Machining shops need a hinged belt chip conveyor for a lathe that drops steel chips and emulsion together. It slides into the coolant tank under the chip outlet, carries the chips to a bin at the machine's end and lets the coolant run back. It runs 16 hours a day, often unwatched, so it must survive a jam. The machine's cabinet supplies and reverses it. Moving parts stay behind guards that need a tool; machine and bin cover the inlet and outlet.

We sell 200 a year at a middle price. We are a machinery builder with machining, sheet work, welding and painting. Foundries, moulders, press shops, heat treaters and drive suppliers are within reach.

Heights count from two cross rails on which the conveyor lies, lengths from its discharge end.

| Item | Target or limit |
|---|---|
| Overall length | 2,150 mm (bay and bin) |
| Discharge end, over everything | 760 mm wide, 500 mm high |
| Tank bay, behind the lugs | 480 mm wide |
| Height between lugs and outlet | 220 mm |
| Machine's lugs | face at 720 mm; two M16 bolts a side, 548 mm across, at heights 119 and 149 mm |
| Outlet skirt | 690 x 460 mm inside, from 1,405 mm; our rim 254 ± 2 mm high, 5 to 10 mm inside it. The machine's drip plate closes the tail side down to 160 mm |
| Bin rim | 40 mm below the rails |
| Chips | 0.5 m³/h; 30 kg on the belt; clumps to 65 mm |
| Coolant | 50 l/min, returned behind the lugs |
| Jam at full drive | no damage; restarts without new parts |
| Belt wear | 1% longer, taken up with the conveyor in place |
| Supply | 200 to 220 V three-phase, 60 Hz, 1 A |
| Mass | 200 kg |

## Design

**How low can a belt fold?**

The rim is fixed at 254 mm, so every millimetre the belt casing takes comes off the chute walls. I start with the belt. At 38.1 mm pitch, with side wings 25 mm high, the casing stacks up as flange 3, gap 3.5, wing 25, axle lines 64 apart, wing 25, gap 3.5, flange 3: 127 mm. A 63 mm pitch belt with the same wings needs about 169 mm. That leaves 85 mm for the chute and gives nothing back at this load.

The 64 mm rules out a six-tooth wheel at the tail. Its axles would run 76.2 apart, and with wings both ways that is 126 mm in the 121 between the flanges. A five-tooth wheel would fit, but it puts a shaft and bearings among coolant and fines. I let the rollers turn round two fixed, hardened rings of 41 mm instead. Nothing rotates there but the belt, and the rings unbolt through the infeed once the belt is opened.

The head has more height, so it gets six-tooth sprockets with a pitch radius of 38.1 mm. The upper run climbs a short ramp to them.

**Chips forward, coolant back**

The belt is 349 mm clear between the wings. One turn of the head shaft moves it 228.6 mm. A gearmotor at 8.6 rpm through 20:32 teeth gives 5.375 rpm, or 1.23 m/min. With chips only as deep as the wings, 0.349 × 0.025 × 73.7 m/h = 0.64 m³/h, less about a tenth for knuckles and cleats. Thirteen cleats, one on every eighth plate, stop the heap from sliding.

Coolant falls through the hinge gaps onto the pan. There are 52 slots of 3 × 60 mm in the pan and 52 of 4 × 60 in the side frames' lower flanges, all between 750 and 2,010 mm from the discharge end, so over the tank. Together they open about 21,500 mm²; 50 l/min needs only some 40 mm/s through them. The pan slots are no wider than the 3 mm gap under the returning cleats, which sweep them. Under the hood the pan rises to a sill about 8 mm high, so drips run back. The return run has to rise with it, so the lower tracks have a 10 mm crest. A rolled liner in the tail drum keeps about 3 mm from the cleats, and they bring stray chips round to the upper run.

**Where the drive goes**

A gearmotor in line with the head shaft is 224 mm long. Outside the bearing it makes the conveyor about 787 mm wide before any coupling, over the 760 limit. I lay it across the hood and come down by an 08A roller chain: 686 mm wide and 449 high.

The belt is tensioned at the head, because screws at the tail would sit in the tank under the machine. The shaft runs in two bought take-up bearings with 25 mm each way. A belt 1% longer is 40 mm longer, which takes 20 mm of shaft movement.

**What a jam does**

Running pull is modest: (73 kg belt + 30 kg chips) × 9.81 × 0.3 ≈ 300 N, or 12 N m. Chips rubbing on the walls may bring it to 45 N m, an estimate to test. The gearmotor, though, can put 85 × 1.6 = 136 N m on the head shaft, and that would bend cleats. A shear pin protects them, but somebody has to open the guard after every jam. I fit a friction limiter on the head shaft, set to 65 N m. It slips and then drives again.

At 65 N m the pull at the full pitch radius is 65/0.0381 = 1.7 kN. If it all meets one point on a cleat's tip and spreads to 50 mm at the root, the 5 mm flat sees 1,700 × 25/(50 × 5²/6) = 204 MPa, against 235 for S235. A six-tooth wheel's arm shrinks to 33 mm within each pitch, and there the pull nears 2 kN and the root reaches yield. A thicker cleat would only pass the load to the 2 mm plate under it, which may itself take a slight local set. At a cleat's end the load spreads one way only, over 25 mm, and the 236 MPa of mid-cleat become 472. So the cleats are S700MC, with 700 MPa. The plates under them must still be stiffened, which has to be worked out for at least 2 kN at the cleat's end. The axles are 8 mm 42CrMo4, bought quenched and tempered, and meant to spring back; their bending under that load isn't worked out yet.

The slipping limiter takes about 37 W from a 100 W motor, so an ordinary overload relay never notices. The cabinet needs a relay that measures true power.

**Making it**

At 200 a year the casing is laser-cut S235 sheet, folded and welded: 3 mm for side frames, pan and hood, 2 mm for the top cover. Folded C-channels give walls, lower flanges and the upper ledges that lap over the wings, all in one piece. Tracks are 5 mm strip with bent noses.

The belt is another trade. There are 104 hinge plates and 208 wings in each, over 60,000 pressings a year, so both are stamped from 2 mm DC01. The 208 rollers are cold formed in 16MnCr5 with their guiding flange, then case-hardened. Side links are stamped C45, hardened. The cleats are laser-cut from 5 mm S700MC. The head shaft is turned C45. Gearmotor, limiter, chain, bearings, keys and fasteners are bought.

**Putting it together**

Tracks, tail covers and bushes go on the side frames; pan, cross members and tail wall join the sides; hood, cover, chute strips and mounting blocks follow. After painting, the tail rings are bolted in. The head shaft slides into the hood's open slots with sprockets and bearings on it. The belt is fed along the lower tracks, round the tail and back. Its last axle enters through a plugged port in a seal plate, with the take-up run right back. Slot covers, drive and wiring come next, then the guard, end cover and chute, and last a 30-minute run.

**Against the brief**

- Length: met, 2,134 mm.
- Discharge end: met, 686 wide and 449 high.
- Tank bay: met, 460 mm over the tips of the chute screws.
- Height between lugs and outlet: met, 200 mm, with the chute off. At 254 mm it can't slide in under the 220, so it is lowered in through the machine's outlet and screwed on from inside.
- Lugs: met; the brackets seat at 720 mm and have 20 mm holes for the M16 bolts.
- Rim: met at 254 mm; 676 × 445 leaves 7 and 7.5 mm a side. The tail side has no wall of its own, and under the machine's drip plate a tail stop of 25 mm would leave 11 mm open, where small chips can bounce out. So the stop is 33 mm high from side to side and leaves 3.4 mm, less than the 4 mm of the side frames' drains.
- Bin: met at its rim. At the sides the rubber skirts hang 55 mm down, 15 past its rim. An end cover that stopped above the rails would leave 55 mm open at the front, and a plain lip on the pan about 19 mm at the back. So the end cover, the steel strips on the skirts and the pan's bent edge make a collar round the outlet. It reaches 35 mm below the rails, and only 5 mm stays open over the rim. Just behind the collar the pan's lip dips below the hood's sides, and leaves a wedge 35 mm long and 17 mm high open on each side, where small chips can drop beside the bin.
- Chip rate: met by calculation, about 0.58 m³/h. Load: met; the pull is worked out with 30 kg.
- Clumps: met; the tightest place is 75 mm, under the motor's stud bar at the belt's edge.
- Coolant: the slots are ample and rightly placed; flow with fines in them is to be tested.
- Jam: restart without parts hangs on the true-power relay, which must stop the motor before the slipping linings wear away; the buyer has still to be asked for it. "No damage" is missed as drawn, since the plate under a cleat may take a set; the cleats on stiffened plates are to be tested, also with limiter linings that have stuck and pass more than 65 N m. At the gearmotor's rated 136 N m a cleat's end would see 472 × 136/65 = 988 MPa and bend. So the cleats must grow to about 7 mm, for 504 MPa, the plates be stiffened for 4.1 kN, and the axles be worked out for it. A stalling motor gives more still, so the test must show at what torque stuck linings break free.
- Belt wear: met; a new belt leaves about 24 mm of travel, for 20 needed.
- Supply: met, 0.65 A. Motor, chain and limiter drive either way, so the cabinet can reverse it; how the belt then takes chips round the tail is to be tested.
- Mass: met; the parts add up to about 178 kg, and I book 180 kg dry. That leaves 20 for the thicker cleats, the plates' stiffening and the bin switch. The first one goes on the scales.
- Middle price: not shown; bought parts, press tools and our own hours have still to be costed.
- Sixteen-hour duty: wear to be tested.
- Guards: all need a tool, and while the bin is in place the collar keeps hands out of the outlet. Missed at the two wedges behind the collar: a finger fits in, and the returning wings pass less than 50 mm inside. The hood's side lips must run on to 290 mm to close them. A finger has 9.5 mm to enter between the gearmotor's case and the backplate, so a plate closes the backplate's slot above the motor shaft. The boss on the case covers the rest, but for 5 mm at most over the motor's whole travel. The outlet is open underneath, so the bin must stand there and the supply be locked off before anyone reaches in. Missed also while the bin is away: bins get changed in mid-run, so a switch must stop the belt through the cabinet then. Where it sits, what on the bin works it and how the cabinet takes it in have to be worked out with the buyer.

Two more trade-offs: the tail has no clean-out port and is flushed through the infeed, and the shrouds round the sprockets keep chips out but are no finger guard.

Not yet in the model that follows:

- Holding up release: bin switch, thicker cleats, stiffened plates under the cleats, longer side lips on the hood.

design.py (build123d, millimetres) builds the pieces and their assembly, and ends with product, the parts list, where each made piece names the folder of its shop programs. Its other words: bodies: what moves as one, the first standing still; joins: how the copies of a body hold; joints: a tree, each at 0 in the pose drawn; after: joints that move first; loops: pins that close a linkage; couples: gears, screws, belts and cables; cables: drawn only; order: each copy with the way it comes from, and how far; show: about six seconds of the product at work; stands: false if it is held, hung or bolted down; mounted: what a wall, door or bench holds; along: threaded on before the wire is fixed; limp: a chain's hinge; in_place: wound, tied or threaded where it sits; carries: the load of its use; yearly: how many are made in a year; spec: the ratings, loads, sizes and flows of such a product; drives: what moves each axis; tools: tool points with their payload; harnesses: wires and cables with their ends, holds and runs, cut to length; tolerances: datums, sizes and fits that matter, by piece. Part 1 of 3:

FILE: design.py
"""Flat hinged belt chip conveyor. x runs across (the drive is on the left, -x), y from the discharge end to the tail."""

import math
from collections import namedtuple

from build123d import *


CLEAR = {4: 4.5, 5: 5.5, 6: 6.6, 8: 9, 10: 11, 12: 13.5}  # clearance holes
CORE = {5: 4.2, 8: 6.8}  # tap drills
SINK = {4: 8.96, 5: 11.2}  # countersinks for ISO 10642
LOCK_WASHER_T = {4: 0.5, 8: 0.8}  # DIN 6798 A
NUTS = {5: (8, 4.7), 8: (13, 6.8), 12: (18, 10.8)}  # ISO 4032: across flats, height
WELD_NUTS = {4: (7, 3.5), 5: (9, 4.2), 6: (10, 5), 8: (14, 6.5)}  # DIN 928, likewise
SIDES = (-1, 1)

# ---- Casing. Heights count from its underside, which lies LIFT above the skirts' lower edge.
LIFT = 55
LENGTH, WIDTH, FRAME_H, COVER_H = 2134, 451, 127, 200
WALL, THIN, LIGHT, STOUT = 3, 2, 1.5, 4  # sheet thicknesses; each is bent on a radius of one thickness
CORNER_R = 3  # of sheet corners that hands meet
SIDE_X = WIDTH / 2
INNER_X = SIDE_X - WALL
LEDGE_X = 171  # inner edge of the side frames' flanges; the wings stay under it over the belt's whole side play
HOOD_Y0, HOOD_Y1 = 2 * LIGHT, 440
TAIL_R = FRAME_H / 2
TAIL_Y = LENGTH - TAIL_R
DECK_Y = 2045  # flanges and pan end here, and the tail wall begins
# The return run passes over a crest behind the sprockets. The pan rises with it to a sill, from which coolant runs back to the drains.
CREST_Y, CREST_H, LEVEL_Y = 290, 10, 425
FALL_ANGLE = math.degrees(math.atan2(CREST_H, LEVEL_Y - CREST_Y))
PAN_Y, SILL_Y, DRIP_LIP = 250, 310, 20  # the discharge opening lies before the pan, whose lip slopes up to the sill
OUTLET_DROP = 35  # end cover, skirt strips and pan reach so far below the rails, to 5 over the bin's rim
# All drains lie over the tank, behind the brackets. Those in the lower flanges are outside the wings, and wider than the gap under these;
# those in the pan are swept by the cleats, and no wider than the gap under them.
DRAIN_L, DRAIN_Y, DRAIN_STEP, DRAIN_COUNT = 60, 1380, 100, 13
DRAIN_W, DRAIN_X, DRAIN_ROW_STEP, DRAIN_ROWS = 4, 194, 12, 2
PAN_DRAIN_W, PAN_DRAIN_ROW_STEP, PAN_DRAIN_ROWS = 3, 100, 4
TRACK_W, TRACK_T, TRACK_PLAY = 39, 5, 0.3  # the tracks' edges leave the rollers' flanges 2 a side, for a casing as welded
# Both ends of each track are bent down and tapered, to lead the rollers and their flanges on.
NOSE_L, NOSE_ANGLE, NOSE_TAPER = 30, 15, (3, 20)
CREST_NOSE_L = 50  # reaches below the slack belt that leaves the sprockets
RING_NOSE_L, RING_NOSE_ANGLE = 40, 10  # reaches below the rollers that come down off the tail ring
UPPER_TRACK_Y, RAMP_Y, UPPER_END_Y, LOWER_END_Y = 295, 450, 2010, 2035  # the tracks stop short of the tail rings, and of the sprockets over the whole take-up
CROSS_SIZE, CROSS_YS = 25, (480, 970, 1460, 1950)
PATCH_L, PATCH_H, PATCH_CORNER = 76, 64, 10  # the welded tail cover
BUSH_NECK, BUSH_SPIGOT, BUSH_ROOT_R, BUSH_THREAD, EDGE = 30, 20, 0.8, 15, 0.5
TAIL_RING_D, TAIL_RING_W, TAIL_RING_BORE, TAIL_RING_PLAY = 41, 10, 20, 0.3  # the bush's seat is thinner and shorter by that play
TAIL_WASHER = (28, 9, 3)  # ISO 7094
LINER_R, LINER_WRAP, LINER_W = 54.5, 132, 338  # the tail liner
LINER_LEG = math.sqrt((TAIL_R - WALL) ** 2 - (LINER_R + THIN) ** 2)  # out to the tail wall
STAY_X, STAY_NOSE, STAY_KNEE, STAY_END, STAY_TOE_H = 201, (10, 15), 28, 85, 8  # the bush's stay, from its axis toward the head
STOP_H, STOP_Y = 33, 2091
STOP_Z = TAIL_R + math.sqrt(TAIL_R**2 - (STOP_Y - TAIL_Y) ** 2)
TAIL_EYE, HEAD_EYE, EYE_TURN, EYE_NOTCH_R = (190, 1825), (195, 386), 15, 16
EYE_BOSS_D, EYE_BOSS_H = 18, 10  # the round nuts of the tail's eye bolts
BLOCK_Y0, BLOCK_Y1, BLOCK_DEPTH, MOUNT_Z, MOUNT_H = 644, 716, 24, 134, 68
MOUNT_BOLT_Y, MOUNT_PITCH, BRACKET_X, BRACKET_HOLE_X, BRACKET_HOLE, BRACKET_LEG = 672, 30, 298, 274, 20, 62

# ---- Chute and hood covers
CHUTE_Y0, CHUTE_Y1, CHUTE_H, CHUTE_T = 1410, 2090, 254, WALL
CHUTE_X, CHUTE_PLAY = 445 / 2, 2  # its seat is larger by that play on all four sides
STRIP_L, STRIP_X = CHUTE_Y1 - CHUTE_Y0, CHUTE_X + CHUTE_PLAY
CHUTE_L = STRIP_L - 2 * CHUTE_PLAY
SLOPE_Z, SLOPE_L, SLOPE_ANGLE = 141.5, 36, 21  # the aprons that lead chips off the ledges
SLOPE_RUN, SLOPE_SIN = SLOPE_L * math.cos(math.radians(SLOPE_ANGLE)), math.sin(math.radians(SLOPE_ANGLE))
MITRE_START = 1.5 * CHUTE_T  # the mitres begin clear of the side's bend
CROSS_PLATE_H, LIP_L, LIP_LEAN = 48, 22, 30  # the cross plate's lip laps over the top cover's edge
STRIP_H, CHUTE_SCREW_Z, CHUTE_SCREW_PITCH, CHUTE_SLOT = 42, 159, 300, (10, 6)
STRIP_DROP = 2 * WALL - math.sqrt((2 * WALL) ** 2 - (STRIP_X - SIDE_X + 2 * WALL) ** 2)  # down to the side frame's bend
CHUTE_WASHER = (12, 4.3, 1.6)  # DIN 7349, which spans the slot
SHIM_L, SHIM_H = 640, 20
END_Z, END_FLANGE, END_SCREWS = -OUTLET_DROP, 20, ((11, 28), (11, 180))
END_X = SIDE_X + 0.3 + LIGHT
SLOT_W = 40  # the head shaft's slot
TAKE_UP = (-25, 25)  # that shaft's travel from a new belt's setting: forward 1.3% of the centres, back so far that a worn belt can lose a pair of links
SLOT_COVER_Y, SLOT_COVER_Z, SLOT_SCREWS, SLOT_SCREW_HOLE = (4, 154), (36, 130), ((40, 120), (98, 120)), 5
SKIRT_Y, SKIRT_LIP, SKIRT_CORNER, SKIRT_SCREW_YS = (22, 252), 16, 25, (34, 137, 240)
SKIRT_SCREWS = [(y, -SKIRT_LIP / 2) for y in SKIRT_SCREW_YS]

# ---- Hinge belt. A link's origin is its leading axle, +y points to the next one, +z away from the loop.
PITCH, LINKS, CLEAT_EVERY, FIRST_CLEAT = 38.1, 104, 8, 6
AXLE_D, AXLE_HOLE, KNUCKLE_BORE, PLATE_T = 8, 8.3, 8.4, 2
LINK_PLAY = (AXLE_HOLE - AXLE_D) / 2
LINK_HOLES = (LINK_PLAY, PITCH - LINK_PLAY)  # of wings and side links: the axles of the taut belt lie one pitch apart in them
KNUCKLES, KNUCKLE_STEP, KNUCKLE_GAP, KNUCKLE_RISE, KNUCKLE_CURL = 14, 24.9, 0.6, 60, 300
PLATE_W = KNUCKLES * KNUCKLE_STEP - KNUCKLE_GAP
CURL_R, ROOT_R = (KNUCKLE_BORE + PLATE_T) / 2, 1.5 * PLATE_T  # on the middle of the sheet
RISE_SIN, RISE_COS = math.sin(math.radians(KNUCKLE_RISE)), math.cos(math.radians(KNUCKLE_RISE))
PLATE_EDGE = (CURL_R + ROOT_R) * RISE_SIN + PLATE_T * RISE_COS
PLATE_Z = (CURL_R + ROOT_R) * RISE_COS - ROOT_R - PLATE_T * RISE_SIN
CLEAT_L, CLEAT_H, CLEAT_T = 330, 25, 5  # as high as the wings: on the return run they sweep the pan, 3 over it
WING_X, WING_T, WING_H, WING_EYE_R, WING_LAP, WING_CORNER = 174.5, 2, 25, 9, 16, 10
WING_JOG_Y, WING_JOG_L, LEAF_GAP = 22.5, 4, 0.2
ROLLER_D, ROLLER_W, ROLLER_GAP = 22, 16, 0.3  # the tread
FLANGE_D, FLANGE_T, FLANGE_LEAN = 28, 2.5, 0.5  # the roller's flange, whose face leans back by so much
LINK_T, LINK_H = 3, 17
ROLLER_X = WING_X + 2 * WING_T + LEAF_GAP + ROLLER_GAP + FLANGE_T + ROLLER_W / 2
INNER_LINK_X = ROLLER_X + ROLLER_W / 2 + ROLLER_GAP + LINK_T / 2
OUTER_LINK_X = INNER_LINK_X + LINK_T + LEAF_GAP
WASHER_X, WASHER_T = OUTER_LINK_X + LINK_T / 2 + 0.1, 1.6
PIN_HOLE, PIN_WIRE = 1.6, 1.4  # ISO 1234 split pin
PIN_X = WASHER_X + WASHER_T + PIN_HOLE / 2
AXLE_L = 2 * (PIN_X + 4)
TAIL_RING_X = ROLLER_X + TAIL_RING_W / 2  # the ring's outer face, on the bush's shoulder
NECK_L = INNER_X - TAIL_RING_X
BUSH_L, BUSH_SEAT = NECK_L + TAIL_RING_W - TAIL_RING_PLAY, TAIL_RING_BORE - TAIL_RING_PLAY

# ---- Head shaft and take-up
TEETH, TOOTH_W, TOOTH_TIP_R, TOOTH_FLANK_R, SEAT_PLAY, TOOTH_RELIEF = 6, 15, 44, 24, 0.5, (3, 6)
HUB_D, HUB_L, HUB_ROOT_R, HUB_SCREW, HUB_SCREW_TURNS, CHAMFER = 45, 25, 2, 6, (0, 90), 1
HEAD_R = PITCH / 2 / math.sin(math.pi / TEETH)
TURN_R = 32  # the axles' path round the tail rings
LOWER_Z, UPPER_Z = TAIL_R - TURN_R, TAIL_R + TURN_R
UPPER_TRACK_Z, LOWER_TRACK_Z = (z - ROLLER_D / 2 - TRACK_PLAY for z in (UPPER_Z, LOWER_Z))
HEAD_Y, HEAD_Z = 194.5, LOWER_Z + HEAD_R
FIRST_AXLE_Y, SEATED_AXLE = HEAD_Y + 304, 8  # the first axle is on the level return run, so many pitches past the one under the head shaft
SHROUD_Y, SHROUD_R, SHROUD_W = 171, FRAME_H - HEAD_Z, 37  # the sprocket shrouds clear the rollers over the whole take-up, and the wings over the side play
SHROUD_WRAP, SHROUD_LAP = 150, 20  # degrees; and on the ledge
SHROUD_LEG = HOOD_Y1 + SHROUD_LAP - SHROUD_Y
SHAFT_D, SHAFT_PLAY, SHAFT_X, SHAFT_BODY_D, SHOULDER_R, CENTRE_HOLE = 25, 0.02, (-335, 268), 30, 0.8, 5
JOURNAL_R = (SHAFT_D - SHAFT_PLAY) / 2
SHOULDER_X = ROLLER_X - TOOTH_W / 2 - HUB_L  # the sprockets' hubs stop here
KEY_25, KEY_22 = (8, 7, 4, 3.3), (6, 6, 3.5, 2.8)  # DIN 6885: width, height, depth in the shaft and in the hub
KEYWAY_R, KEY_EDGE = 0.5, 0.4  # the hubs' keyways have round corners for the quench
SPROCKET_KEY_L, LIMITER_KEY_L, MOTOR_KEY_L = 32, 56, 28
SPROCKET_KEY_X = ROLLER_X - HUB_L / 2
RAIL_W, RAIL_T, RAIL_Y0, RAIL_Y1 = 40, 8, 117, 344
RAIL_L = RAIL_Y1 - RAIL_Y0
GROOVE_W, GROOVE_SPAN = 12, 76  # of a UCT205 take-up unit
GUIDE_W, GUIDE_H, GUIDE_SPAN = GROOVE_W - 2, 8, GROOVE_SPAN + 1
RAIL_Z = GUIDE_SPAN / 2 + GUIDE_H + RAIL_T / 2  # from the shaft's axis
TAKE_UP_H = 2 * RAIL_Z + RAIL_T
BEARING_X, BEARING_D, HOUSING_D, HOUSING_W, HOUSING_FACE = SIDE_X + RAIL_W / 2, 52, 70, 24, 4.5  # UCT205
SHOE_L, SHOE_H, NIPPLE_TURN = 51, 89, 60
YOKE_L, YOKE_H, BEARING_BACK, YOKE_BOSS_L, YOKE_BOSS_D, YOKE_HOLE = 62, 51, 36, 10, 32, 19
RING_D, RING_X, RING_SCREW_X, RING_SCREW_TURNS = 34, (-14.3, 19.8), 15, (30, 150)
SEAL_PLATE_Y, SEAL_PLAY, SEAL_BORE, FELT_BORE, FELT_D, FELT_T = (-67, 74), 2, 25.5, 24, 37, 5  # from the shaft's axis
AXLE_PORT_Y, AXLE_PORT_D, PORT_PLUG_D, PORT_PLUG_BARB = -43, 12, 16, 0.75  # the belt's closing axle passes here, ahead of the bearing
SCREW_PLATE_T, CAP_W, CAP_T, CAP_LAP, CAP_CORNER, TAKE_UP_SCREW_L = 12, 35, 5, 6, 6, 190
CAP_THREAD, BACK_THREAD, THREAD_RUN_OUT = 13, 10, 4  # depths of the blind M5 holes in the rails, and of the drill beyond any thread
SIDE_COVER_X, SIDE_COVER_SCREW_X, SIDE_COVER_SCREW_SPAN, SIDE_COVER_PLAY = (2, 28), 12, 160, 0.3  # the take-up cover, from the rails' middle
SIDE_COVER_Z = TAKE_UP_H / 2 + SIDE_COVER_PLAY + LIGHT
SIDE_COVER_SCREWS = [(SIDE_COVER_SCREW_X, (RAIL_L + side * SIDE_COVER_SCREW_SPAN) / 2) for side in SIDES]

# ---- Drive
CHAIN_PITCH, CHAIN_ROLLER, CHAIN_INNER, CHAIN_LINKS = 12.7, 7.92, 7.85, 66  # ISO 606 08A (40)
MOTOR_TEETH, LIMITER_TEETH, CENTRES = 20, 32, 252.8
CHAIN_TOOTH_W, CHAIN_SEAT_R, CHAIN_FLANK_R, CHAIN_TOOTH_RELIEF = 7.2, 4.05, 32, (1.2, 5)
MOTOR_Z, MOTOR_X = HEAD_Z + CENTRES, -262  # the output shaft's axis and shoulder
MOTOR_LIFT = (-15, 6)  # its travel on the studs, which sets the drive chain
MOTOR_LIFT_OFF = 32  # the backplate's slot lets it rise off the studs
MOTOR_PLATE_W, MOTOR_PLATE_TOP, MOTOR_PLATE_SCREWS = 60, 54, ((-22, 44), (22, 44))  # closes that slot again; from the motor shaft's axis
MOTOR_SHAFT_D, MOTOR_SHAFT_L, MOTOR_JOURNAL, MOTOR_HUB_L, MOTOR_KEY_X = 22, 40, (25, 30), 22, 23
FOOT_DROP, FOOT_T, FOOT_W, FOOT_END, STUD_XS, STUD_SPAN, STUD_L = 85, 11, 140, 12.5, (-245.5, -180.5), 120, 75
# The gearmotor's sections, each as (end, radius) from the output shoulder.
OUTPUT_BOSS, GEAR_CASE, CASE_JOINT, MOTOR_BRACKET, STATOR, END_SHIELD = (6, 30), (70, 63), (76, 60), (102, 57), (212, 49), (221, 47)
PEDESTAL_TOP, PEDESTAL_W, PEDESTAL_WAIST, NUT_ROOM, BLEND = 27, 130, 94, 14, 4
CASE_BOLT_R, CASE_BOLT_TURN, CASE_BOSS_D, PLUG_X, PLUG_TURN, PLUG_D, PLUG_TOP = 58, 40, 16, 48, 48, 15, 70
FIN_X, FIN_REACH, FIN_T, FIN_PITCH, FINS, FIN_CORNER, RATING_PAD_END = (104, 212), 55, 3.5, 11, 7, 9, 170
END_HUB, END_BOLT_R, END_BOLT_HEAD = (224, 20), 33, (7, 2.8)
SHELF_W, SHELF_L, SHELF_T = 40, 156, 8
BOX_X, BOX_Y, BOX_Z = (108, 198), (56, 102), (-50, 20)  # terminal box, from the output shoulder
BOX_WALL, BOX_CORNER, BOX_FLOOR, BOX_NECK = 3, 6, 66, ((124, 182), (-28, 18))
GASKET_T, LID_T, LID_BOSS_D, LID_SCREWS, BOX_THREAD = 1.5, 3, 11, ((115, 13), (191, -43)), 8
LID_STOP_D, LID_STOP_H = 7, 0.8 * GASKET_T  # the lid seats on these, with the gasket squeezed by a fifth
TERMINAL_BLOCK, TERMINAL_X, TERMINAL_PITCH, EARTH_SCREW = (16, 46, 14), 127, 9, (142, -40)
GLAND_Y, GLAND_Z, CABLE_D, LUG_T = 82, sum(BOX_Z) / 2, 6.4, 0.8
TERMINAL_SCREWS = [(TERMINAL_X, GLAND_Z + z) for z in (-19, 19)]
LIMITER_X, LIMITER_D, LIMITER_L, LIMITER_FLANGE, LIMITER_THREAD, LIMITER_BUSH = -271, 89, 62, 19, 42, 49
LIMITER_COLLAR_D, LIMITER_FLANGE_T, LIMITER_THREAD_L, LIMITER_SCREW = 50, 7, 24, 6
LINING_T, PRESSURE_T, SPRING_H, SPRING_T = 3, 7, 4.5, 1.5
LINING_WEAR, PRESSURE_RECESS = 3, 2  # the pressure plate passes over the bush, and follows both linings down to half their thickness
LIMITER_NUT_T, LIMITER_FLATS, TAB_T, TAB_W, TAB_H = 12, 55, 1, 14, 7
LIMITER_GROOVE = (6, 2, 32)  # width, depth and length, for the tongues of pressure plate and lock washer
CHAIN_X = LIMITER_X - LIMITER_FLANGE - LINING_T - CHAIN_TOOTH_W / 2
PRESSURE_X = CHAIN_X - CHAIN_TOOTH_W / 2 - LINING_T
LIMITER_KEY_X = LIMITER_X - LIMITER_L / 2
SHAFT_KEYS = [(LIMITER_KEY_X, LIMITER_KEY_L), (-SPROCKET_KEY_X, SPROCKET_KEY_L), (SPROCKET_KEY_X, SPROCKET_KEY_L)]

# ---- Chain guard. Its outline counts from the head shaft's axis.
BACK_X, GUARD_X, BAND_W, GUARD_SEAM = -SIDE_X - RAIL_W, -388, 10, 1.5  # the rim stops short of the band by that seam
BAND_X = BACK_X - BAND_W
GUARD_DEPTH = BAND_X - GUARD_SEAM - GUARD_X
GUARD_LUG_W, GUARD_LUG_L, GUARD_LUG_TIP, GUARD_LUG_LEAN = 20, 30, 12, 20
GUARD_TOP_R, GUARD_TAPER = 72, 8.3
GUARD_HIP_Z, GUARD_HIP_R, GUARD_FOOT_Z, GUARD_FOOT_W, GUARD_FOOT_R = -35, 60, -91, 144, 30
GUARD_SCREW_X, GUARD_SCREW_ZS, GUARD_SLOT, BACK_SCREW_SPAN = -286, (72, 232), (10, 7), 100
HANG_HOLE_D, HANG_HOLE_X, HANG_HOLE_Z = 5, -290, 257  # the guard hangs by it to be painted
BACK_SCREW_YS = (HEAD_Y - BACK_SCREW_SPAN / 2, HEAD_Y + BACK_SCREW_SPAN / 2)


# ---- Geometry shared by several pieces
def polar(centre, radius, degrees):
    return (centre[0] + radius * math.cos(math.radians(degrees)), centre[1] + radius * math.sin(math.radians(degrees)))


def heading(a, b):
    return math.degrees(math.atan2(b[1] - a[1], b[0] - a[0]))


def wrapped(degrees):
    return (degrees + 180) % 360 - 180


def arc(radius, degrees):
    """A leg of a course is (length, turn); a positive turn goes to the left."""
    return (radius * math.radians(abs(degrees)), degrees)


def follow(start, way, legs, distance):
    """Point and heading at a distance along a course, which runs straight on beyond its ends."""
    for length, turn in legs:
        if distance <= 0:
            break
        part = min(distance, length)
        swing = turn * part / length
        chord = 2 * part / math.radians(swing) * math.sin(math.radians(swing / 2)) if swing else part
        start, way, distance = polar(start, chord, way + swing / 2), way + swing, distance - part
    return polar(start, distance, way), way


def strip(start, way, legs, t):
    """Section of a sheet whose middle follows a course."""
    with BuildSketch() as section:
        with BuildLine():
            Line(polar(start, t / 2, way + 90), polar(start, t / 2, way - 90))
            for leg in legs:
                stations = [follow(start, way, [leg], leg[0] * share) for share in (0, 0.5, 1)]
                for side in (90, -90):
                    a, m, b = (polar(point, t / 2, along + side) for point, along in stations)
                    ThreePointArc(a, m, b) if leg[1] else Line(a, b)
                start, way = stations[-1]
            Line(polar(start, t / 2, way + 90), polar(start, t / 2, way - 90))
        make_face()
    return section.sketch


def folded(points, t):
    """Section of a sheet whose middle runs through the points, bent on an inside radius of one thickness."""
    ways = [heading(a, b) for a, b in zip(points, points[1:])]
    turns = [0, *(wrapped(b - a) for a, b in zip(ways, ways[1:])), 0]
    setbacks = [1.5 * t * math.tan(math.radians(abs(turn) / 2)) for turn in turns]
    legs = []
    for k in range(len(ways)):
        legs += [(math.dist(points[k], points[k + 1]) - setbacks[k] - setbacks[k + 1], 0), arc(1.5 * t, turns[k + 1])]
    return strip(points[0], ways[0], legs[:-1], t)


def chain_pins(course, first, pitch, count):
    """The pins of a chain that lies on a course, the first one at that distance along it."""
    pins = [follow(*course, first)[0]]
    for _ in range(count):
        first += pitch
        while (short := pitch - math.dist(pin := follow(*course, first)[0], pins[-1])) > 1e-7:
            first += short
        pins.append(pin)
    return pins


# The upper run climbs a ramp onto the head sprockets.
RAMP_L = math.sqrt(math.dist((HEAD_Y, HEAD_Z), (RAMP_Y, UPPER_Z)) ** 2 - HEAD_R**2)
RAMP_ANGLE = math.degrees(math.atan2(HEAD_R, RAMP_L)) - heading((HEAD_Y, HEAD_Z), (RAMP_Y, UPPER_Z))
# The return run rises from them to its crest, and falls to the level.
RISE_L = math.sqrt(math.dist((HEAD_Y, HEAD_Z), (CREST_Y, LOWER_Z + CREST_H)) ** 2 - HEAD_R**2)
RISE_ANGLE = heading((HEAD_Y, HEAD_Z), (CREST_Y, LOWER_Z + CREST_H)) + math.degrees(math.atan2(HEAD_R, RISE_L))
FALL_L = math.hypot(LEVEL_Y - CREST_Y, CREST_H)


def belt_links(travel=0.0):
    """(y, z, heading) of each link once the belt has run so far. The first link has just reached the level part of the return run."""
    crest = [arc(0.01, -FALL_ANGLE), (FALL_L, 0), arc(0.01, FALL_ANGLE + RISE_ANGLE), (RISE_L, 0)]
    run, gap = TAIL_Y - RAMP_Y, 1
    while abs(gap) > 1e-5:
        legs = [*crest, arc(HEAD_R, -180 - RISE_ANGLE - RAMP_ANGLE), (RAMP_L, 0), arc(0.01, RAMP_ANGLE), (run, 0), arc(TURN_R, -180)]
        pins = chain_pins(((LEVEL_Y, LOWER_Z), 180, legs), LEVEL_Y - FIRST_AXLE_Y - travel, PITCH, LINKS)
        gap = pins[0][0] - pins[-1][0]
        run += gap / 2
    return [(*a, heading(a, b)) for a, b in zip(pins, pins[1:])]


def pitch_radius(teeth, pitch=CHAIN_PITCH):
    return pitch / 2 / math.sin(math.pi / teeth)


def drive_chain_pins():
    """(y, z) of the drive chain's pins from the head shaft's axis; one lies under that shaft and one over the motor's."""
    large, small = pitch_radius(LIMITER_TEETH), pitch_radius(MOTOR_TEETH)
    lean = math.degrees(math.asin((large - small) / CENTRES))
    legs = [arc(large, 90 + lean), (CENTRES * math.cos(math.radians(lean)), 0), arc(small, 90 - lean)]
    half = chain_pins(((0, -large), 0, legs), 0, CHAIN_PITCH, CHAIN_LINKS // 2 - 1)
    return [*half, (0, CENTRES + small), *((-y, z) for y, z in half[:0:-1])]


# relief: how much a tooth is thinned on each side, and over what height, to lead the chain on.
Teeth = namedtuple("Teeth", "count pitch seat_r flank_r tip_r width relief")


def chain_teeth(count):
    """For ISO 606 08A chain."""
    return Teeth(count, CHAIN_PITCH, CHAIN_SEAT_R, CHAIN_FLANK_R, round(2 * pitch_radius(count) + 5) / 2, CHAIN_TOOTH_W, CHAIN_TOOTH_RELIEF)


BELT_TEETH = Teeth(TEETH, PITCH, ROLLER_D / 2 + SEAT_PLAY, TOOTH_FLANK_R, TOOTH_TIP_R, TOOTH_W, TOOTH_RELIEF)


def tooth_gap(teeth):
    """After ISO 606, for the gap on the x axis: the centres of its seat and of its upper flank, and that flank's tip."""
    seat = (pitch_radius(teeth.count, teeth.pitch), 0)
    centre = polar(seat, teeth.seat_r + teeth.flank_r, 180 - (130 - 90 / teeth.count) / 2)
    far = math.hypot(*centre)
    swing = math.degrees(math.acos((far**2 + teeth.tip_r**2 - teeth.flank_r**2) / (2 * far * teeth.tip_r)))
    return seat, centre, polar((0, 0), teeth.tip_r, heading((0, 0), centre) - swing)


def sprocket_outline(teeth):
    """Each pitch has a seat, two flanks and a land; a seat lies at the top."""
    seat, centre, tip = tooth_gap(teeth)
    foot = polar(seat, teeth.seat_r, heading(seat, centre))
    belly = polar(centre, teeth.flank_r, heading(centre, ((foot[0] + tip[0]) / 2, (foot[1] + tip[1]) / 2)))
    tooth = [*((u, -v) for u, v in (tip, belly, foot)), polar(seat, teeth.seat_r, 180), foot, belly, tip, polar((0, 0), teeth.tip_r, 180 / teeth.count)]
    points = [polar((0, 0), math.hypot(*p), heading((0, 0), p) + 90 + 360 * k / teeth.count) for k in range(teeth.count) for p in tooth]
    with BuildSketch() as outline:
        with BuildLine():
            for k in range(0, len(points), 2):
                ThreePointArc(points[k - 2], points[k - 1], points[k])
        make_face()
    return outline.sketch


def keyway(d, key):
    """DIN 6885, at the top of a bore."""
    return window((-key[0] / 2, key[0] / 2), (0, d / 2 + key[3]), KEYWAY_R)


def guard_half_width(z):
    """Of the guard's slanted sides, at a height over the head shaft."""
    return GUARD_TOP_R / math.cos(math.radians(GUARD_TAPER)) + (CENTRES - z) * math.tan(math.radians(GUARD_TAPER))


def guard_outline(inset=0.0):
    hip, apex = guard_half_width(GUARD_HIP_Z), CENTRES + GUARD_TOP_R / math.sin(math.radians(GUARD_TAPER))
    with BuildSketch() as outline:
        Polygon((-GUARD_FOOT_W / 2, GUARD_FOOT_Z), (GUARD_FOOT_W / 2, GUARD_FOOT_Z), (hip, GUARD_HIP_Z), (0, apex), (-hip, GUARD_HIP_Z), align=None)
        for z, radius in ((apex, GUARD_TOP_R), (GUARD_HIP_Z, GUARD_HIP_R), (GUARD_FOOT_Z, GUARD_FOOT_R)):
            fillet(outline.vertices().filter_by_position(Axis.Y, z - 0.1, z + 0.1), radius)
        if inset:
            offset(amount=-inset)
    return outline.sketch


def on_guard_side(x, side, z):
    """On the rim's outer face, z pointing outward."""
    return Location((x, side * guard_half_width(z), z), (side * (GUARD_TAPER - 90), 0, 0))


def guard_screw_places(x):
    return [on_guard_side(x, side, z) for side in SIDES for z in GUARD_SCREW_ZS]


def patch_outline():
    """The tail cover and its window, about the bush."""
    with BuildSketch() as outline:
        RectangleRounded(PATCH_L, PATCH_H, PATCH_CORNER)
    return outline.sketch


def window(u, v, radius=0):
    """A rectangle from u[0] to u[1] and from v[0] to v[1]."""
    with BuildSketch() as outline:
        with Locations((sum(u) / 2, sum(v) / 2)):
            Rectangle(abs(u[1] - u[0]), abs(v[1] - v[0]))
        if radius:
            fillet(outline.vertices(), radius)
    return outline.sketch


def discs(d, *places):
    with BuildSketch() as outline:
        with Locations(*(places or [(0, 0)])):
            Circle(d / 2)
    return outline.sketch


def circles(part, d):
    """A part's round edges of that diameter."""
    return part.edges().filter_by(GeomType.CIRCLE).filter_by(lambda edge: abs(2 * edge.radius - d) < 1e-4)


def across(x=0.0):
    """The plane of (y, z) at that x."""
    return Plane.YZ.offset(x)


ALONG_X, ALONG_Y, UP = (1, 0, 0), (0, 1, 0), (0, 0, 1)
ON_BASE, HANGING = (Align.CENTER, Align.CENTER, Align.MIN), (Align.CENTER, Align.CENTER, Align.MAX)
FROM_END = (Align.CENTER, Align.MIN, Align.CENTER)
CUT = Mode.SUBTRACT


# ---- Casing weldment
def make_side_frame_right():
    """Channel with a round tail. Origin: outer face, underside, head end."""
    flange, mid = LEDGE_X - SIDE_X, WALL / 2
    deck, tail = DECK_Y - HOOD_Y1, TAIL_Y - HOOD_Y1
    with BuildPart() as part:
        extrude(Plane.XZ * folded([(flange, mid), (-mid, mid), (-mid, FRAME_H - mid), (flange, FRAME_H - mid)], WALL), deck, dir=ALONG_Y)
        with BuildSketch(across()):
            add(window((deck, tail), (0, FRAME_H)))
            with Locations((tail, TAIL_R)):
                Circle(TAIL_R)
            add(window((0, deck), (0, FRAME_H)), mode=CUT)
            with Locations((deck + mid, 0), (deck + mid, FRAME_H)):
                SlotOverall(6 * WALL, WALL, rotation=90, mode=CUT)  # bend reliefs, closed by the weld
        extrude(amount=-WALL)
        extrude(across() * Pos(tail, TAIL_R) * patch_outline(), -WALL, dir=ALONG_X, mode=CUT)
        with Locations((TAIL_EYE[0] - SIDE_X, TAIL_EYE[1] - HOOD_Y1, FRAME_H)):
            Hole(CLEAR[10] / 2, WALL)
        with BuildSketch(), Locations((DRAIN_X - SIDE_X, DRAIN_Y - HOOD_Y1)), GridLocations(DRAIN_ROW_STEP, DRAIN_STEP, DRAIN_ROWS, DRAIN_COUNT):
            SlotOverall(DRAIN_L, DRAIN_W, rotation=90)  # coolant drains
        extrude(amount=WALL, mode=CUT)
    return part.part


def make_side_frame_left():
    with BuildPart() as part:
        add(make_side_frame_right())
        mirror(about=Plane.YZ, mode=Mode.REPLACE)
    return part.part


def make_bottom_pan():
    """The floor between the hood's sides and the lower flanges. Under the hood it rises to a sill that keeps coolant from the outlet;
    the lip before the sill lifts the cleats of a slack belt, and its edge is bent down to close the outlet's back. Origin: over the middle of the lip's edge, at the casing's underside."""
    mid, wide = WALL / 2, HOOD_Y1 - PAN_Y
    sill = (SILL_Y - PAN_Y, mid + (LEVEL_Y - SILL_Y) * math.tan(math.radians(FALL_ANGLE)))
    with BuildPart() as part:
        extrude(across() * folded([(0, -OUTLET_DROP), (0, -DRIP_LIP), sill, (LEVEL_Y - PAN_Y, mid), (wide, mid)], WALL), INNER_X, both=True)
        extrude(window((-LEDGE_X, LEDGE_X), (wide, DECK_Y - PAN_Y)), WALL)
        with BuildSketch(), Locations((0, DRAIN_Y - PAN_Y)), GridLocations(PAN_DRAIN_ROW_STEP, DRAIN_STEP, PAN_DRAIN_ROWS, DRAIN_COUNT):
            SlotOverall(DRAIN_L, PAN_DRAIN_W, rotation=90)  # coolant drains
        extrude(amount=WALL, mode=CUT)
    return part.part


def make_tail_wall():
    """Half a drum with a flat at each edge. Origin: on its axis."""
    flat, radius = TAIL_Y - DECK_Y, TAIL_R - WALL / 2
    with BuildPart() as part:
        extrude(across() * strip((-flat, -radius), 0, [(flat, 0), arc(radius, 180), (flat, 0)], WALL), INNER_X, both=True)
    return part.part


def make_tail_liner():
    """The links fall in on the turn. Between the wings, this shell keeps as near to the cleats as the pan is, so that they lift
    the chips onto the upper run. The welds along its edges are dressed to ramps. Origin: on the tail wall's axis"""
    radius, half = LINER_R + THIN / 2, LINER_WRAP / 2
    edge = polar(polar((0, 0), radius, -half), -LINER_LEG, 90 - half)
    with BuildPart() as part:
        extrude(across() * strip(edge, 90 - half, [(LINER_LEG, 0), arc(radius, LINER_WRAP), (LINER_LEG, 0)], THIN), LINER_W / 2, both=True)
    return part.part


def track(course):
    """A flat whose middle runs through those points, tapered at both ends."""
    with BuildPart() as part:
        extrude(across() * folded(course, TRACK_T), TRACK_W / 2, both=True)
        for tip in (course[0], course[-1]):
            end = part.faces().sort_by_distance((0, *tip))[0]
            chamfer(end.edges().filter_by(Axis.X, reverse=True), *NOSE_TAPER, reference=end)
    return part.part


def make_upper_track():
    """Origin: the kink of its upper face, where the ramp starts."""
    foot, tail = (0, -TRACK_T / 2), (UPPER_END_Y - RAMP_Y, -TRACK_T / 2)
    head = polar(foot, RAMP_Y - UPPER_TRACK_Y, 180 - RAMP_ANGLE)
    return track([polar(head, NOSE_L, 180 + NOSE_ANGLE), head, foot, tail, polar(tail, RING_NOSE_L, -RING_NOSE_ANGLE)])


def make_lower_track():
    """Origin: the kink of its upper face, where it starts to rise to the crest."""
    foot, tail = (0, -TRACK_T / 2), (LOWER_END_Y - LEVEL_Y, -TRACK_T / 2)
    crest = polar(foot, FALL_L, 180 - FALL_ANGLE)
    return track([polar(crest, CREST_NOSE_L, 180 + NOSE_ANGLE), crest, foot, tail, polar(tail, NOSE_L, -NOSE_ANGLE)])


def make_cross_member():
    """Angle under the upper tracks. Origin: its heel."""
    with BuildPart() as part:
        with BuildSketch(across()):
            add(window((0, CROSS_SIZE), (-WALL, 0)))
            add(window((0, WALL), (-CROSS_SIZE, 0)))
        extrude(amount=INNER_X, both=True)
    return part.part


def make_tail_cover():
    with BuildPart() as part:
        with BuildSketch(across()):
            add(patch_outline())
            Circle(BUSH_SPIGOT / 2 + 0.1, mode=CUT)
        extrude(amount=STOUT / 2, both=True)
    return part.part


def make_tail_bush():
    """The tail ring is bolted on its seat, and the side links pass its neck. Origin: the shoulder on the cover."""
    with BuildPart() as part:
        Cylinder(BUSH_SPIGOT / 2, STOUT, align=HANGING)
        Cylinder(BUSH_NECK / 2, NECK_L, align=ON_BASE)
        Cylinder(BUSH_SEAT / 2, BUSH_L, align=ON_BASE)
        root, end = circles(part, BUSH_SEAT).sort_by(Axis.Z)
        fillet(root, BUSH_ROOT_R)
        chamfer([end, *circles(part, BUSH_NECK), circles(part, BUSH_SPIGOT).sort_by(Axis.Z)[0]], EDGE)
        with Locations((0, 0, BUSH_L)):
            add(blind_thread(8, BUSH_THREAD), mode=CUT)
    return part.part


def make_tail_ring():
    """The hardened race on which the rollers turn at the tail; it leaves their flanges and the side links more play than the tracks do.
    With the belt opened and drawn back, it is turned round or changed through the infeed"""
    with BuildPart() as part:
        add(ring(TAIL_RING_D, TAIL_RING_BORE, TAIL_RING_W))
        chamfer(part.edges().filter_by(GeomType.CIRCLE), CHAMFER)
    return part.part


def make_bush_stay():
    """Cradles the tail bush's neck, props the upper track's nose, and leads the pull of a jammed belt into that track. Origin: on the bush's axis"""
    top, knee = UPPER_TRACK_Z - TRACK_T - TAIL_R, TAIL_Y - UPPER_END_Y + TRACK_T / 2 * math.tan(math.radians(RING_NOSE_ANGLE / 2))
    under, over = STAY_NOSE
    drop = (knee - over) * math.tan(math.radians(RING_NOSE_ANGLE))
    with BuildPart() as part:
        with BuildSketch(across()):
            Polygon((-over, top - drop), (-knee, top), (-STAY_END, top), (-STAY_END, top - STAY_TOE_H), (-STAY_KNEE, -top), (-under, -top), align=None)
            Circle(BUSH_NECK / 2, mode=CUT)
        extrude(amount=TRACK_T / 2, both=True)
    return part.part


def make_tail_stop():
    """Shuts the gap between tail wall and apron from side to side, and reaches up to just under the machine tool's drip plate."""
    with BuildPart() as part:
        with BuildSketch(Plane.XZ) as outline:
            add(window((-INNER_X, INNER_X), (0, STOP_H)))
            fillet(outline.vertices().group_by(Axis.Y)[-1], CORNER_R)
        extrude(amount=-WALL)
    return part.part


def make_top_cover():
    """Its legs stand on the side frames' bends. Origin: middle of its head edge, upper face."""
    x, leg = SIDE_X - THIN / 2, COVER_H - FRAME_H + WALL / 2
    with BuildPart() as part:
        extrude(Plane.XZ * folded([(-x, -leg), (-x, -THIN / 2), (x, -THIN / 2), (x, -leg)], THIN), CHUTE_Y0 - HOOD_Y1, dir=ALONG_Y)
    return part.part


def make_hood():
    """Top and sides of the head. Origin: the casing's."""
    x, top = SIDE_X - WALL / 2, COVER_H - WALL / 2
    slot_end = HEAD_Y + TAKE_UP[1]
    with BuildPart() as part:
        section = folded([(-x, -SKIRT_LIP), (-x, top), (x, top), (x, -SKIRT_LIP)], WALL)
        extrude(Plane.XZ.offset(-HOOD_Y0) * section, HOOD_Y1 - HOOD_Y0, dir=ALONG_Y)
        with BuildSketch(across()):
            add(window((0, SKIRT_Y[0]), (-SKIRT_LIP, 0)))
            add(window((SKIRT_Y[1], HOOD_Y1), (-SKIRT_LIP, 0)))
            with Locations((slot_end / 2, HEAD_Z)):
                SlotCenterToCenter(slot_end, SLOT_W)
            add(discs(CLEAR[5], *END_SCREWS, *SKIRT_SCREWS))
        extrude(amount=SIDE_X, both=True, mode=CUT)
        with Locations(*(Location((side * SIDE_X, y, z), outward(side)) for side in SIDES for y, z in SLOT_SCREWS)):
            CounterSinkHole(SLOT_SCREW_HOLE / 2, SINK[4] / 2, WALL, counter_sink_angle=90)
        with Locations(*((side * HEAD_EYE[0], HEAD_EYE[1], COVER_H) for side in SIDES)):
            Hole(CLEAR[12] / 2, WALL)
        with Locations(*((STUD_XS[1], HEAD_Y + side * STUD_SPAN / 2, COVER_H) for side in SIDES)):
            Hole(CLEAR[8] / 2, WALL)
    return part.part


def make_stud_bar():
    """Carries two motor studs: one bar is the shelf beside the hood, the other lies under its top."""
    with BuildPart() as part:
        Box(SHELF_W, SHELF_L, SHELF_T, align=HANGING)
        with GridLocations(0, STUD_SPAN, 1, 2):
            Hole(8 / 2)  # M8
    return part.part


def make_shelf_post():
    """Leads the drive chain's pull from the shelf down into the take-up frame"""
    with BuildPart() as part:
        Box(RAIL_W, RAIL_T, COVER_H - SHELF_T - HEAD_Z - TAKE_UP_H / 2, align=HANGING)
    return part.part


def plain_rail():
    """Origin: middle of its head end, which is tapped for the cap."""
    with BuildPart() as part:
        Box(RAIL_W, RAIL_L, RAIL_T, align=FROM_END)
        with Locations(Plane.XZ):
            add(blind_thread(5, CAP_THREAD), mode=CUT)
    return part.part


def make_take_up_rail():
    """The rail of the far side, tapped through for the take-up cover."""
    with BuildPart() as part:
        add(plain_rail())
        with Locations(*SIDE_COVER_SCREWS):
            Hole(5 / 2)  # M5
    return part.part


def make_guard_rail():
    """The rail of the drive side, tapped in its edge for the guard's backplate."""
    with BuildPart() as part:
        add(plain_rail())
        with Locations(*(Location((-RAIL_W / 2, y - RAIL_Y0, 0), outward(-1)) for y in BACK_SCREW_YS)):
            add(blind_thread(5, BACK_THREAD), mode=CUT)
    return part.part


def make_guide_bar():
    with BuildPart() as part:
        Box(GUIDE_W, RAIL_L, GUIDE_H, align=FROM_END)
    return part.part


def make_screw_plate():
    with BuildPart() as part:
        Box(RAIL_W, SCREW_PLATE_T, TAKE_UP_H, align=FROM_END)
        with Locations(Plane.XZ):
            Hole(12 / 2)  # M12
    return part.part


def make_take_up_cap():
    """Comes off to grease the bearing, or to draw the head shaft; the seal plate passes between it and the hood. Origin: middle of its outer face."""
    with BuildPart() as part:
        with BuildSketch(Plane.XZ):
            RectangleRounded(CAP_W, TAKE_UP_H + 2 * CAP_LAP, CAP_CORNER)
        extrude(amount=-CAP_T)
        with Locations(Plane.XZ), GridLocations(0, 2 * RAIL_Z, 1, 2):
            CounterSinkHole(CLEAR[5] / 2, SINK[5] / 2, counter_sink_angle=90)  # for ISO 10642 M5
    return part.part


def make_take_up_cover():
    """Keeps hands off the shaft's end and its set screws on the far side. Origin: midway between the rails' head ends"""
    edge, web, z = SIDE_COVER_X[0], SIDE_COVER_X[1] - LIGHT / 2, SIDE_COVER_Z - LIGHT / 2
    with BuildPart() as part:
        extrude(Plane.XZ.offset(-LIGHT) * folded([(edge, -z), (web, -z), (web, z), (edge, z)], LIGHT), RAIL_L - 2 * LIGHT, dir=ALONG_Y)
        with Locations(*SIDE_COVER_SCREWS):
            Hole(CLEAR[5] / 2)
    return part.part


def make_seal_plate():
    """Slides between the rails with the shaft, and keeps chips from passing the hood's slot to the bearing. Origin: on the shaft's axis"""
    z = (TAKE_UP_H - SEAL_PLAY) / 2 - RAIL_T
    with BuildPart() as part:
        with BuildSketch(across()):
            add(window(SEAL_PLATE_Y, (-z, z), 3))
            Circle(SEAL_BORE / 2, mode=CUT)
            add(discs(AXLE_PORT_D, (AXLE_PORT_Y, 0)), mode=CUT)
        extrude(amount=LIGHT / 2, both=True)
    return part.part


def make_port_plug():
    """Blind grommet in the seal plate's axle port. Its head stands on z = 0, and its barb runs in the hood's slot."""
    neck, head = AXLE_PORT_D / 2, PORT_PLUG_D / 2
    with BuildPart() as part:
        with BuildSketch(Plane.XZ):
            Polygon((0, -2 * LIGHT), (neck - PORT_PLUG_BARB, -2 * LIGHT), (neck + PORT_PLUG_BARB, -LIGHT), (neck, -LIGHT), (neck, 0), (head, 0), (head, LIGHT), (0, LIGHT), align=None)
        revolve(axis=Axis.Z)
    return part.part


def make_mount_block():
    """Upright channel on the casing's side. Origin: on the wall, midway between the bolts."""
    y0, y1, x = BLOCK_Y0 - MOUNT_BOLT_Y + STOUT / 2, BLOCK_Y1 - MOUNT_BOLT_Y - STOUT / 2, BLOCK_DEPTH - STOUT / 2
    with BuildPart() as part:
        extrude(folded([(0, y0), (x, y0), (x, y1), (0, y1)], STOUT), MOUNT_H / 2, both=True)
        with Locations(across(BLOCK_DEPTH)), GridLocations(0, MOUNT_PITCH, 1, 2):
            Hole(CLEAR[8] / 2)
    return part.part


def make_mount_bracket():
    """Angle by which the machine tool holds the conveyor. Origin: on the block, midway between the bolts."""
    seat, y = SIDE_X + BLOCK_DEPTH, BLOCK_Y1 - MOUNT_BOLT_Y + STOUT / 2
    with BuildPart() as part:
        extrude(folded([(STOUT / 2, y - BRACKET_LEG), (STOUT / 2, y), (BRACKET_X - seat, y)], STOUT), MOUNT_H / 2, both=True)
        fillet(part.edges().filter_by(Axis.Y).group_by(Axis.X)[-1], CORNER_R)
        with Locations(across()), GridLocations(0, MOUNT_PITCH, 1, 2):
            Hole(CLEAR[8] / 2)
        with Locations(Plane.XZ * Pos(BRACKET_HOLE_X - seat, 0)), GridLocations(0, MOUNT_PITCH, 1, 2):
            Hole(BRACKET_HOLE / 2)
    return part.part


# ---- Chute and covers
def make_chute_strip():
    """Stands on the side frame's bend, and is stepped over its flat tail. Origin: halfway along, at the height of the ledge."""
    end = STRIP_L / 2
    with BuildPart() as part:
        with BuildSketch(across()):
            add(window((-end, end), (-STRIP_DROP, STRIP_H)))
            add(window((end + DECK_Y - CHUTE_Y1, end), (-STRIP_DROP, 0)), mode=CUT)
        extrude(amount=STOUT / 2, both=True)  # one thread diameter thick
        with Locations(across() * Pos(0, CHUTE_SCREW_Z - FRAME_H)), GridLocations(CHUTE_SCREW_PITCH, 0, 3, 1):
            Hole(4 / 2)  # M4
    return part.part


def make_chute_shim():
    """Drops over the screws once the chute is in, and fills the play beside it; it is cut 0.5 to 4 thick, and picked to suit.
    Origin: on the middle screw"""
    with BuildPart() as part:
        with BuildSketch(across()):
            RectangleRounded(SHIM_L, SHIM_H, CORNER_R)
            with Locations((0, -SHIM_H / 2)), GridLocations(CHUTE_SCREW_PITCH, 0, 3, 1):
                SlotCenterToCenter(SHIM_H, CHUTE_SLOT[1], rotation=90, mode=CUT)
        extrude(amount=CHUTE_PLAY / 2, both=True)
    return part.part


def make_chute_side_right():
    """Wall with a sloping foot, mitred at the tail. Origin: the corner of its middle line, halfway along."""
    end = CHUTE_L / 2
    with BuildPart() as part:
        extrude(Plane.XZ * folded([(0, CHUTE_H - SLOPE_Z), (0, 0), polar((0, 0), SLOPE_L, 180 + SLOPE_ANGLE)], CHUTE_T), end, both=True)
        fillet(part.edges().filter_by(Axis.X).group_by(Axis.Z)[-1].sort_by(Axis.Y)[-1], CORNER_R)
        with BuildSketch(Plane.XY.rotated((0, -SLOPE_ANGLE, 0))):
            Polygon((-MITRE_START, end), (-SLOPE_L, end), (-SLOPE_L, end - SLOPE_RUN * (1 - MITRE_START / SLOPE_L)), align=None)
            with Locations((-SLOPE_L, TAIL_EYE[1] - CHUTE_Y0 - STRIP_L / 2)):
                Circle(EYE_NOTCH_R)  # clears the eye bolt's nut
        extrude(amount=CHUTE_T, both=True, mode=CUT)
        with BuildSketch(across()), Locations((0, CHUTE_SCREW_Z - SLOPE_Z)), GridLocations(CHUTE_SCREW_PITCH, 0, 3, 1):
            SlotOverall(*CHUTE_SLOT)  # under the washers
        extrude(amount=CHUTE_T, both=True, mode=CUT)
    return part.part

def make_chute_side_left():
    with BuildPart() as part:
        add(make_chute_side_right())
        mirror(about=Plane.YZ, mode=Mode.REPLACE)
    return part.part


def make_chute_apron():
    """The sloping plate at the tail. Origin: middle of its upper edge."""
    wide, narrow = (CHUTE_X - CHUTE_T / 2 - SLOPE_RUN * share - CHUTE_T * SLOPE_SIN for share in (MITRE_START / SLOPE_L, 1))
    with BuildPart() as part:
        with BuildSketch():
            Polygon((wide, 0), (-wide, 0), (-narrow, MITRE_START - SLOPE_L), (narrow, MITRE_START - SLOPE_L), align=None)
        extrude(amount=CHUTE_T / 2, both=True)
    return part.part


def make_chute_cross_plate():
    """Origin: middle of its upper edge, on the face toward the head."""
    knee = (THIN / 2, -CROSS_PLATE_H)
    with BuildPart() as part:
        extrude(across() * folded([(THIN / 2, 0), knee, polar(knee, LIP_L, LIP_LEAN - 90)], THIN), CHUTE_X - CHUTE_T, both=True)
    return part.part


def make_end_cover():
    """Shuts the hood's end, with a flange round each side. Origin: the casing's."""
    x, y = END_X - LIGHT / 2, LIGHT / 2
    with BuildPart() as part:
        extrude(Plane.XY.offset(END_Z) * folded([(-x, END_FLANGE), (-x, y), (x, y), (x, END_FLANGE)], LIGHT), COVER_H - END_Z, dir=UP)
        extrude(across() * discs(CLEAR[5], *END_SCREWS), END_X, both=True, mode=CUT)
    return part.part


def make_slot_cover():
    """Shuts the open end of the shaft's slot from inside. Origin: the casing's, in y and z."""
    with BuildPart() as part:
        with BuildSketch(across()):
            add(window(SLOT_COVER_Y, SLOT_COVER_Z, 3))
            add(discs(CLEAR[4], *SLOT_SCREWS), mode=CUT)
        extrude(amount=THIN / 2, both=True)
    return part.part


def make_sprocket_shroud():
    """Carries the ledge on round the sprocket, to keep chips out of the chain; it comes off with the slot cover.
    It is no finger guard: its gap opens as the take-up is run back. Origin: on its axis"""
    radius = SHROUD_R + THIN / 2
    with BuildPart() as part:
        extrude(across() * strip((SHROUD_LEG, radius), 180, [(SHROUD_LEG, 0), arc(radius, SHROUD_WRAP)], THIN), SHROUD_W / 2, both=True)
    return part.part


def make_skirt():
    """Rubber flap beside the discharge opening. Origin: the casing's, in y and z."""
    with BuildPart() as part:
        with BuildSketch(across()) as flap:
            add(window(SKIRT_Y, (-LIFT, 0)))
            fillet(flap.vertices().group_by(Axis.Y)[0], SKIRT_CORNER)
            add(discs(CLEAR[5], *SKIRT_SCREWS), mode=CUT)
        extrude(amount=THIN / 2, both=True)
    return part.part


def make_skirt_strip():
    with BuildPart() as part:
        with BuildSketch(across()):
            add(window(SKIRT_Y, (-OUTLET_DROP, 0), 2))
            add(discs(CLEAR[5], *SKIRT_SCREWS), mode=CUT)
        extrude(amount=THIN / 2, both=True)
    return part.part


# ---- Hinge belt
def make_hinge_plate():
    """A narrow web whose tabs rise and curl round the axles, by turns at the leading and the trailing edge."""
    with BuildPart() as part:
        with Locations((0, PITCH / 2, PLATE_Z)):
            Box(PLATE_W, PITCH - 2 * PLATE_EDGE, PLATE_T)
        for first, y, way, hand in ((0, PLATE_EDGE, 180, -1), (1, PITCH - PLATE_EDGE, 0, 1)):
            knuckle = strip((y, PLATE_Z), way, [arc(ROOT_R, hand * KNUCKLE_RISE), (PLATE_T, 0), arc(CURL_R, -hand * KNUCKLE_CURL)], PLATE_T)
            with BuildSketch(*(across(k * KNUCKLE_STEP - PLATE_W / 2) for k in range(first, KNUCKLES, 2))):
                add(knuckle)
            extrude(amount=KNUCKLE_STEP - KNUCKLE_GAP, dir=ALONG_X)
    return part.part


def make_cleat():
    with BuildPart() as part:
        Box(CLEAT_L, CLEAT_T, CLEAT_H, align=ON_BASE)
    return part.part


def make_wing_right():
    """Side wall and inner chain plate in one: its offset nose lies outside the tail of the wing ahead. Origin: its inner face."""
    inner, outer, tail = WING_T / 2, 1.5 * WING_T + LEAF_GAP, PITCH + WING_LAP
    with BuildPart() as part:
        jog = [(outer, -WING_EYE_R), (outer, WING_JOG_Y - WING_JOG_L / 2), (inner, WING_JOG_Y + WING_JOG_L / 2), (inner, tail)]
        extrude(Plane.XY.offset(-WING_EYE_R) * folded(jog, WING_T), WING_EYE_R + WING_H, dir=UP)
        with BuildSketch(across()) as outline:
            add(window((-WING_EYE_R, tail), (-WING_EYE_R, WING_H)))
            for corner, radius in (((-WING_EYE_R, -WING_EYE_R), WING_EYE_R), ((tail, -WING_EYE_R), WING_LAP), ((-WING_EYE_R, WING_H), WING_CORNER), ((tail, WING_H), WING_CORNER)):
                fillet(outline.vertices().sort_by_distance((*corner, 0))[0], radius)
            add(discs(AXLE_HOLE, *((y, 0) for y in LINK_HOLES)), mode=CUT)
        extrude(amount=3 * WING_T, both=True, mode=Mode.INTERSECT)
    return part.part


def make_wing_left():
    with BuildPart() as part:
        add(make_wing_right())
        mirror(about=Plane.YZ, mode=Mode.REPLACE)
    return part.part


def make_side_link():
    with BuildPart() as part:
        with BuildSketch(across()):
            with Locations((PITCH / 2, 0)):
                SlotCenterToCenter(PITCH, LINK_H)
            add(discs(AXLE_HOLE, *((y, 0) for y in LINK_HOLES)), mode=CUT)
        extrude(amount=LINK_T / 2, both=True)
    return part.part


def make_roller():
    """Its flange runs beside the track's edge, and guides both runs of the belt. Origin: the middle of its tread."""
    with BuildPart() as part:
        Cylinder(ROLLER_D / 2, ROLLER_W)
        chamfer(circles(part, ROLLER_D).sort_by(Axis.Z)[-1], EDGE)
        with Locations((0, 0, -ROLLER_W / 2)):
            Cone(FLANGE_D / 2, ROLLER_D / 2, FLANGE_LEAN, align=HANGING)
        with Locations((0, 0, -ROLLER_W / 2 - FLANGE_LEAN)):
            Cylinder(FLANGE_D / 2, FLANGE_T - FLANGE_LEAN, align=HANGING)
        chamfer(circles(part, FLANGE_D).sort_by(Axis.Z)[0], EDGE)
        Hole(AXLE_HOLE / 2)
    return part.part


def make_axle():
    """Bright rod, bought quenched and tempered to 30 HRC: it springs back from a jam at a cleat's tip."""
    with BuildPart() as part:
        extrude(across() * discs(AXLE_D), AXLE_L / 2, both=True)
        chamfer(part.edges().filter_by(GeomType.CIRCLE), EDGE)
        with GridLocations(2 * PIN_X, 0, 2, 1):
            Hole(PIN_HOLE / 2)
    return part.part


def make_split_pin():
    """As fitted, with both legs bent round the axle. Origin: on the axle's axis."""
    hug = AXLE_D / 2 + 0.05
    with BuildPart() as part:
        Cylinder(PIN_WIRE / 2, 2 * hug + 0.8)
        with BuildSketch(across()):
            Circle(hug + PIN_WIRE / 2)
            Circle(hug, mode=CUT)
            add(window((-AXLE_D, AXLE_D), (-1, AXLE_D)), mode=CUT)
            with Locations((0, hug + PIN_WIRE)):
                Circle(PIN_WIRE)
                Circle(PIN_WIRE / 2, mode=CUT)
        extrude(amount=0.6, both=True)
    return part.part
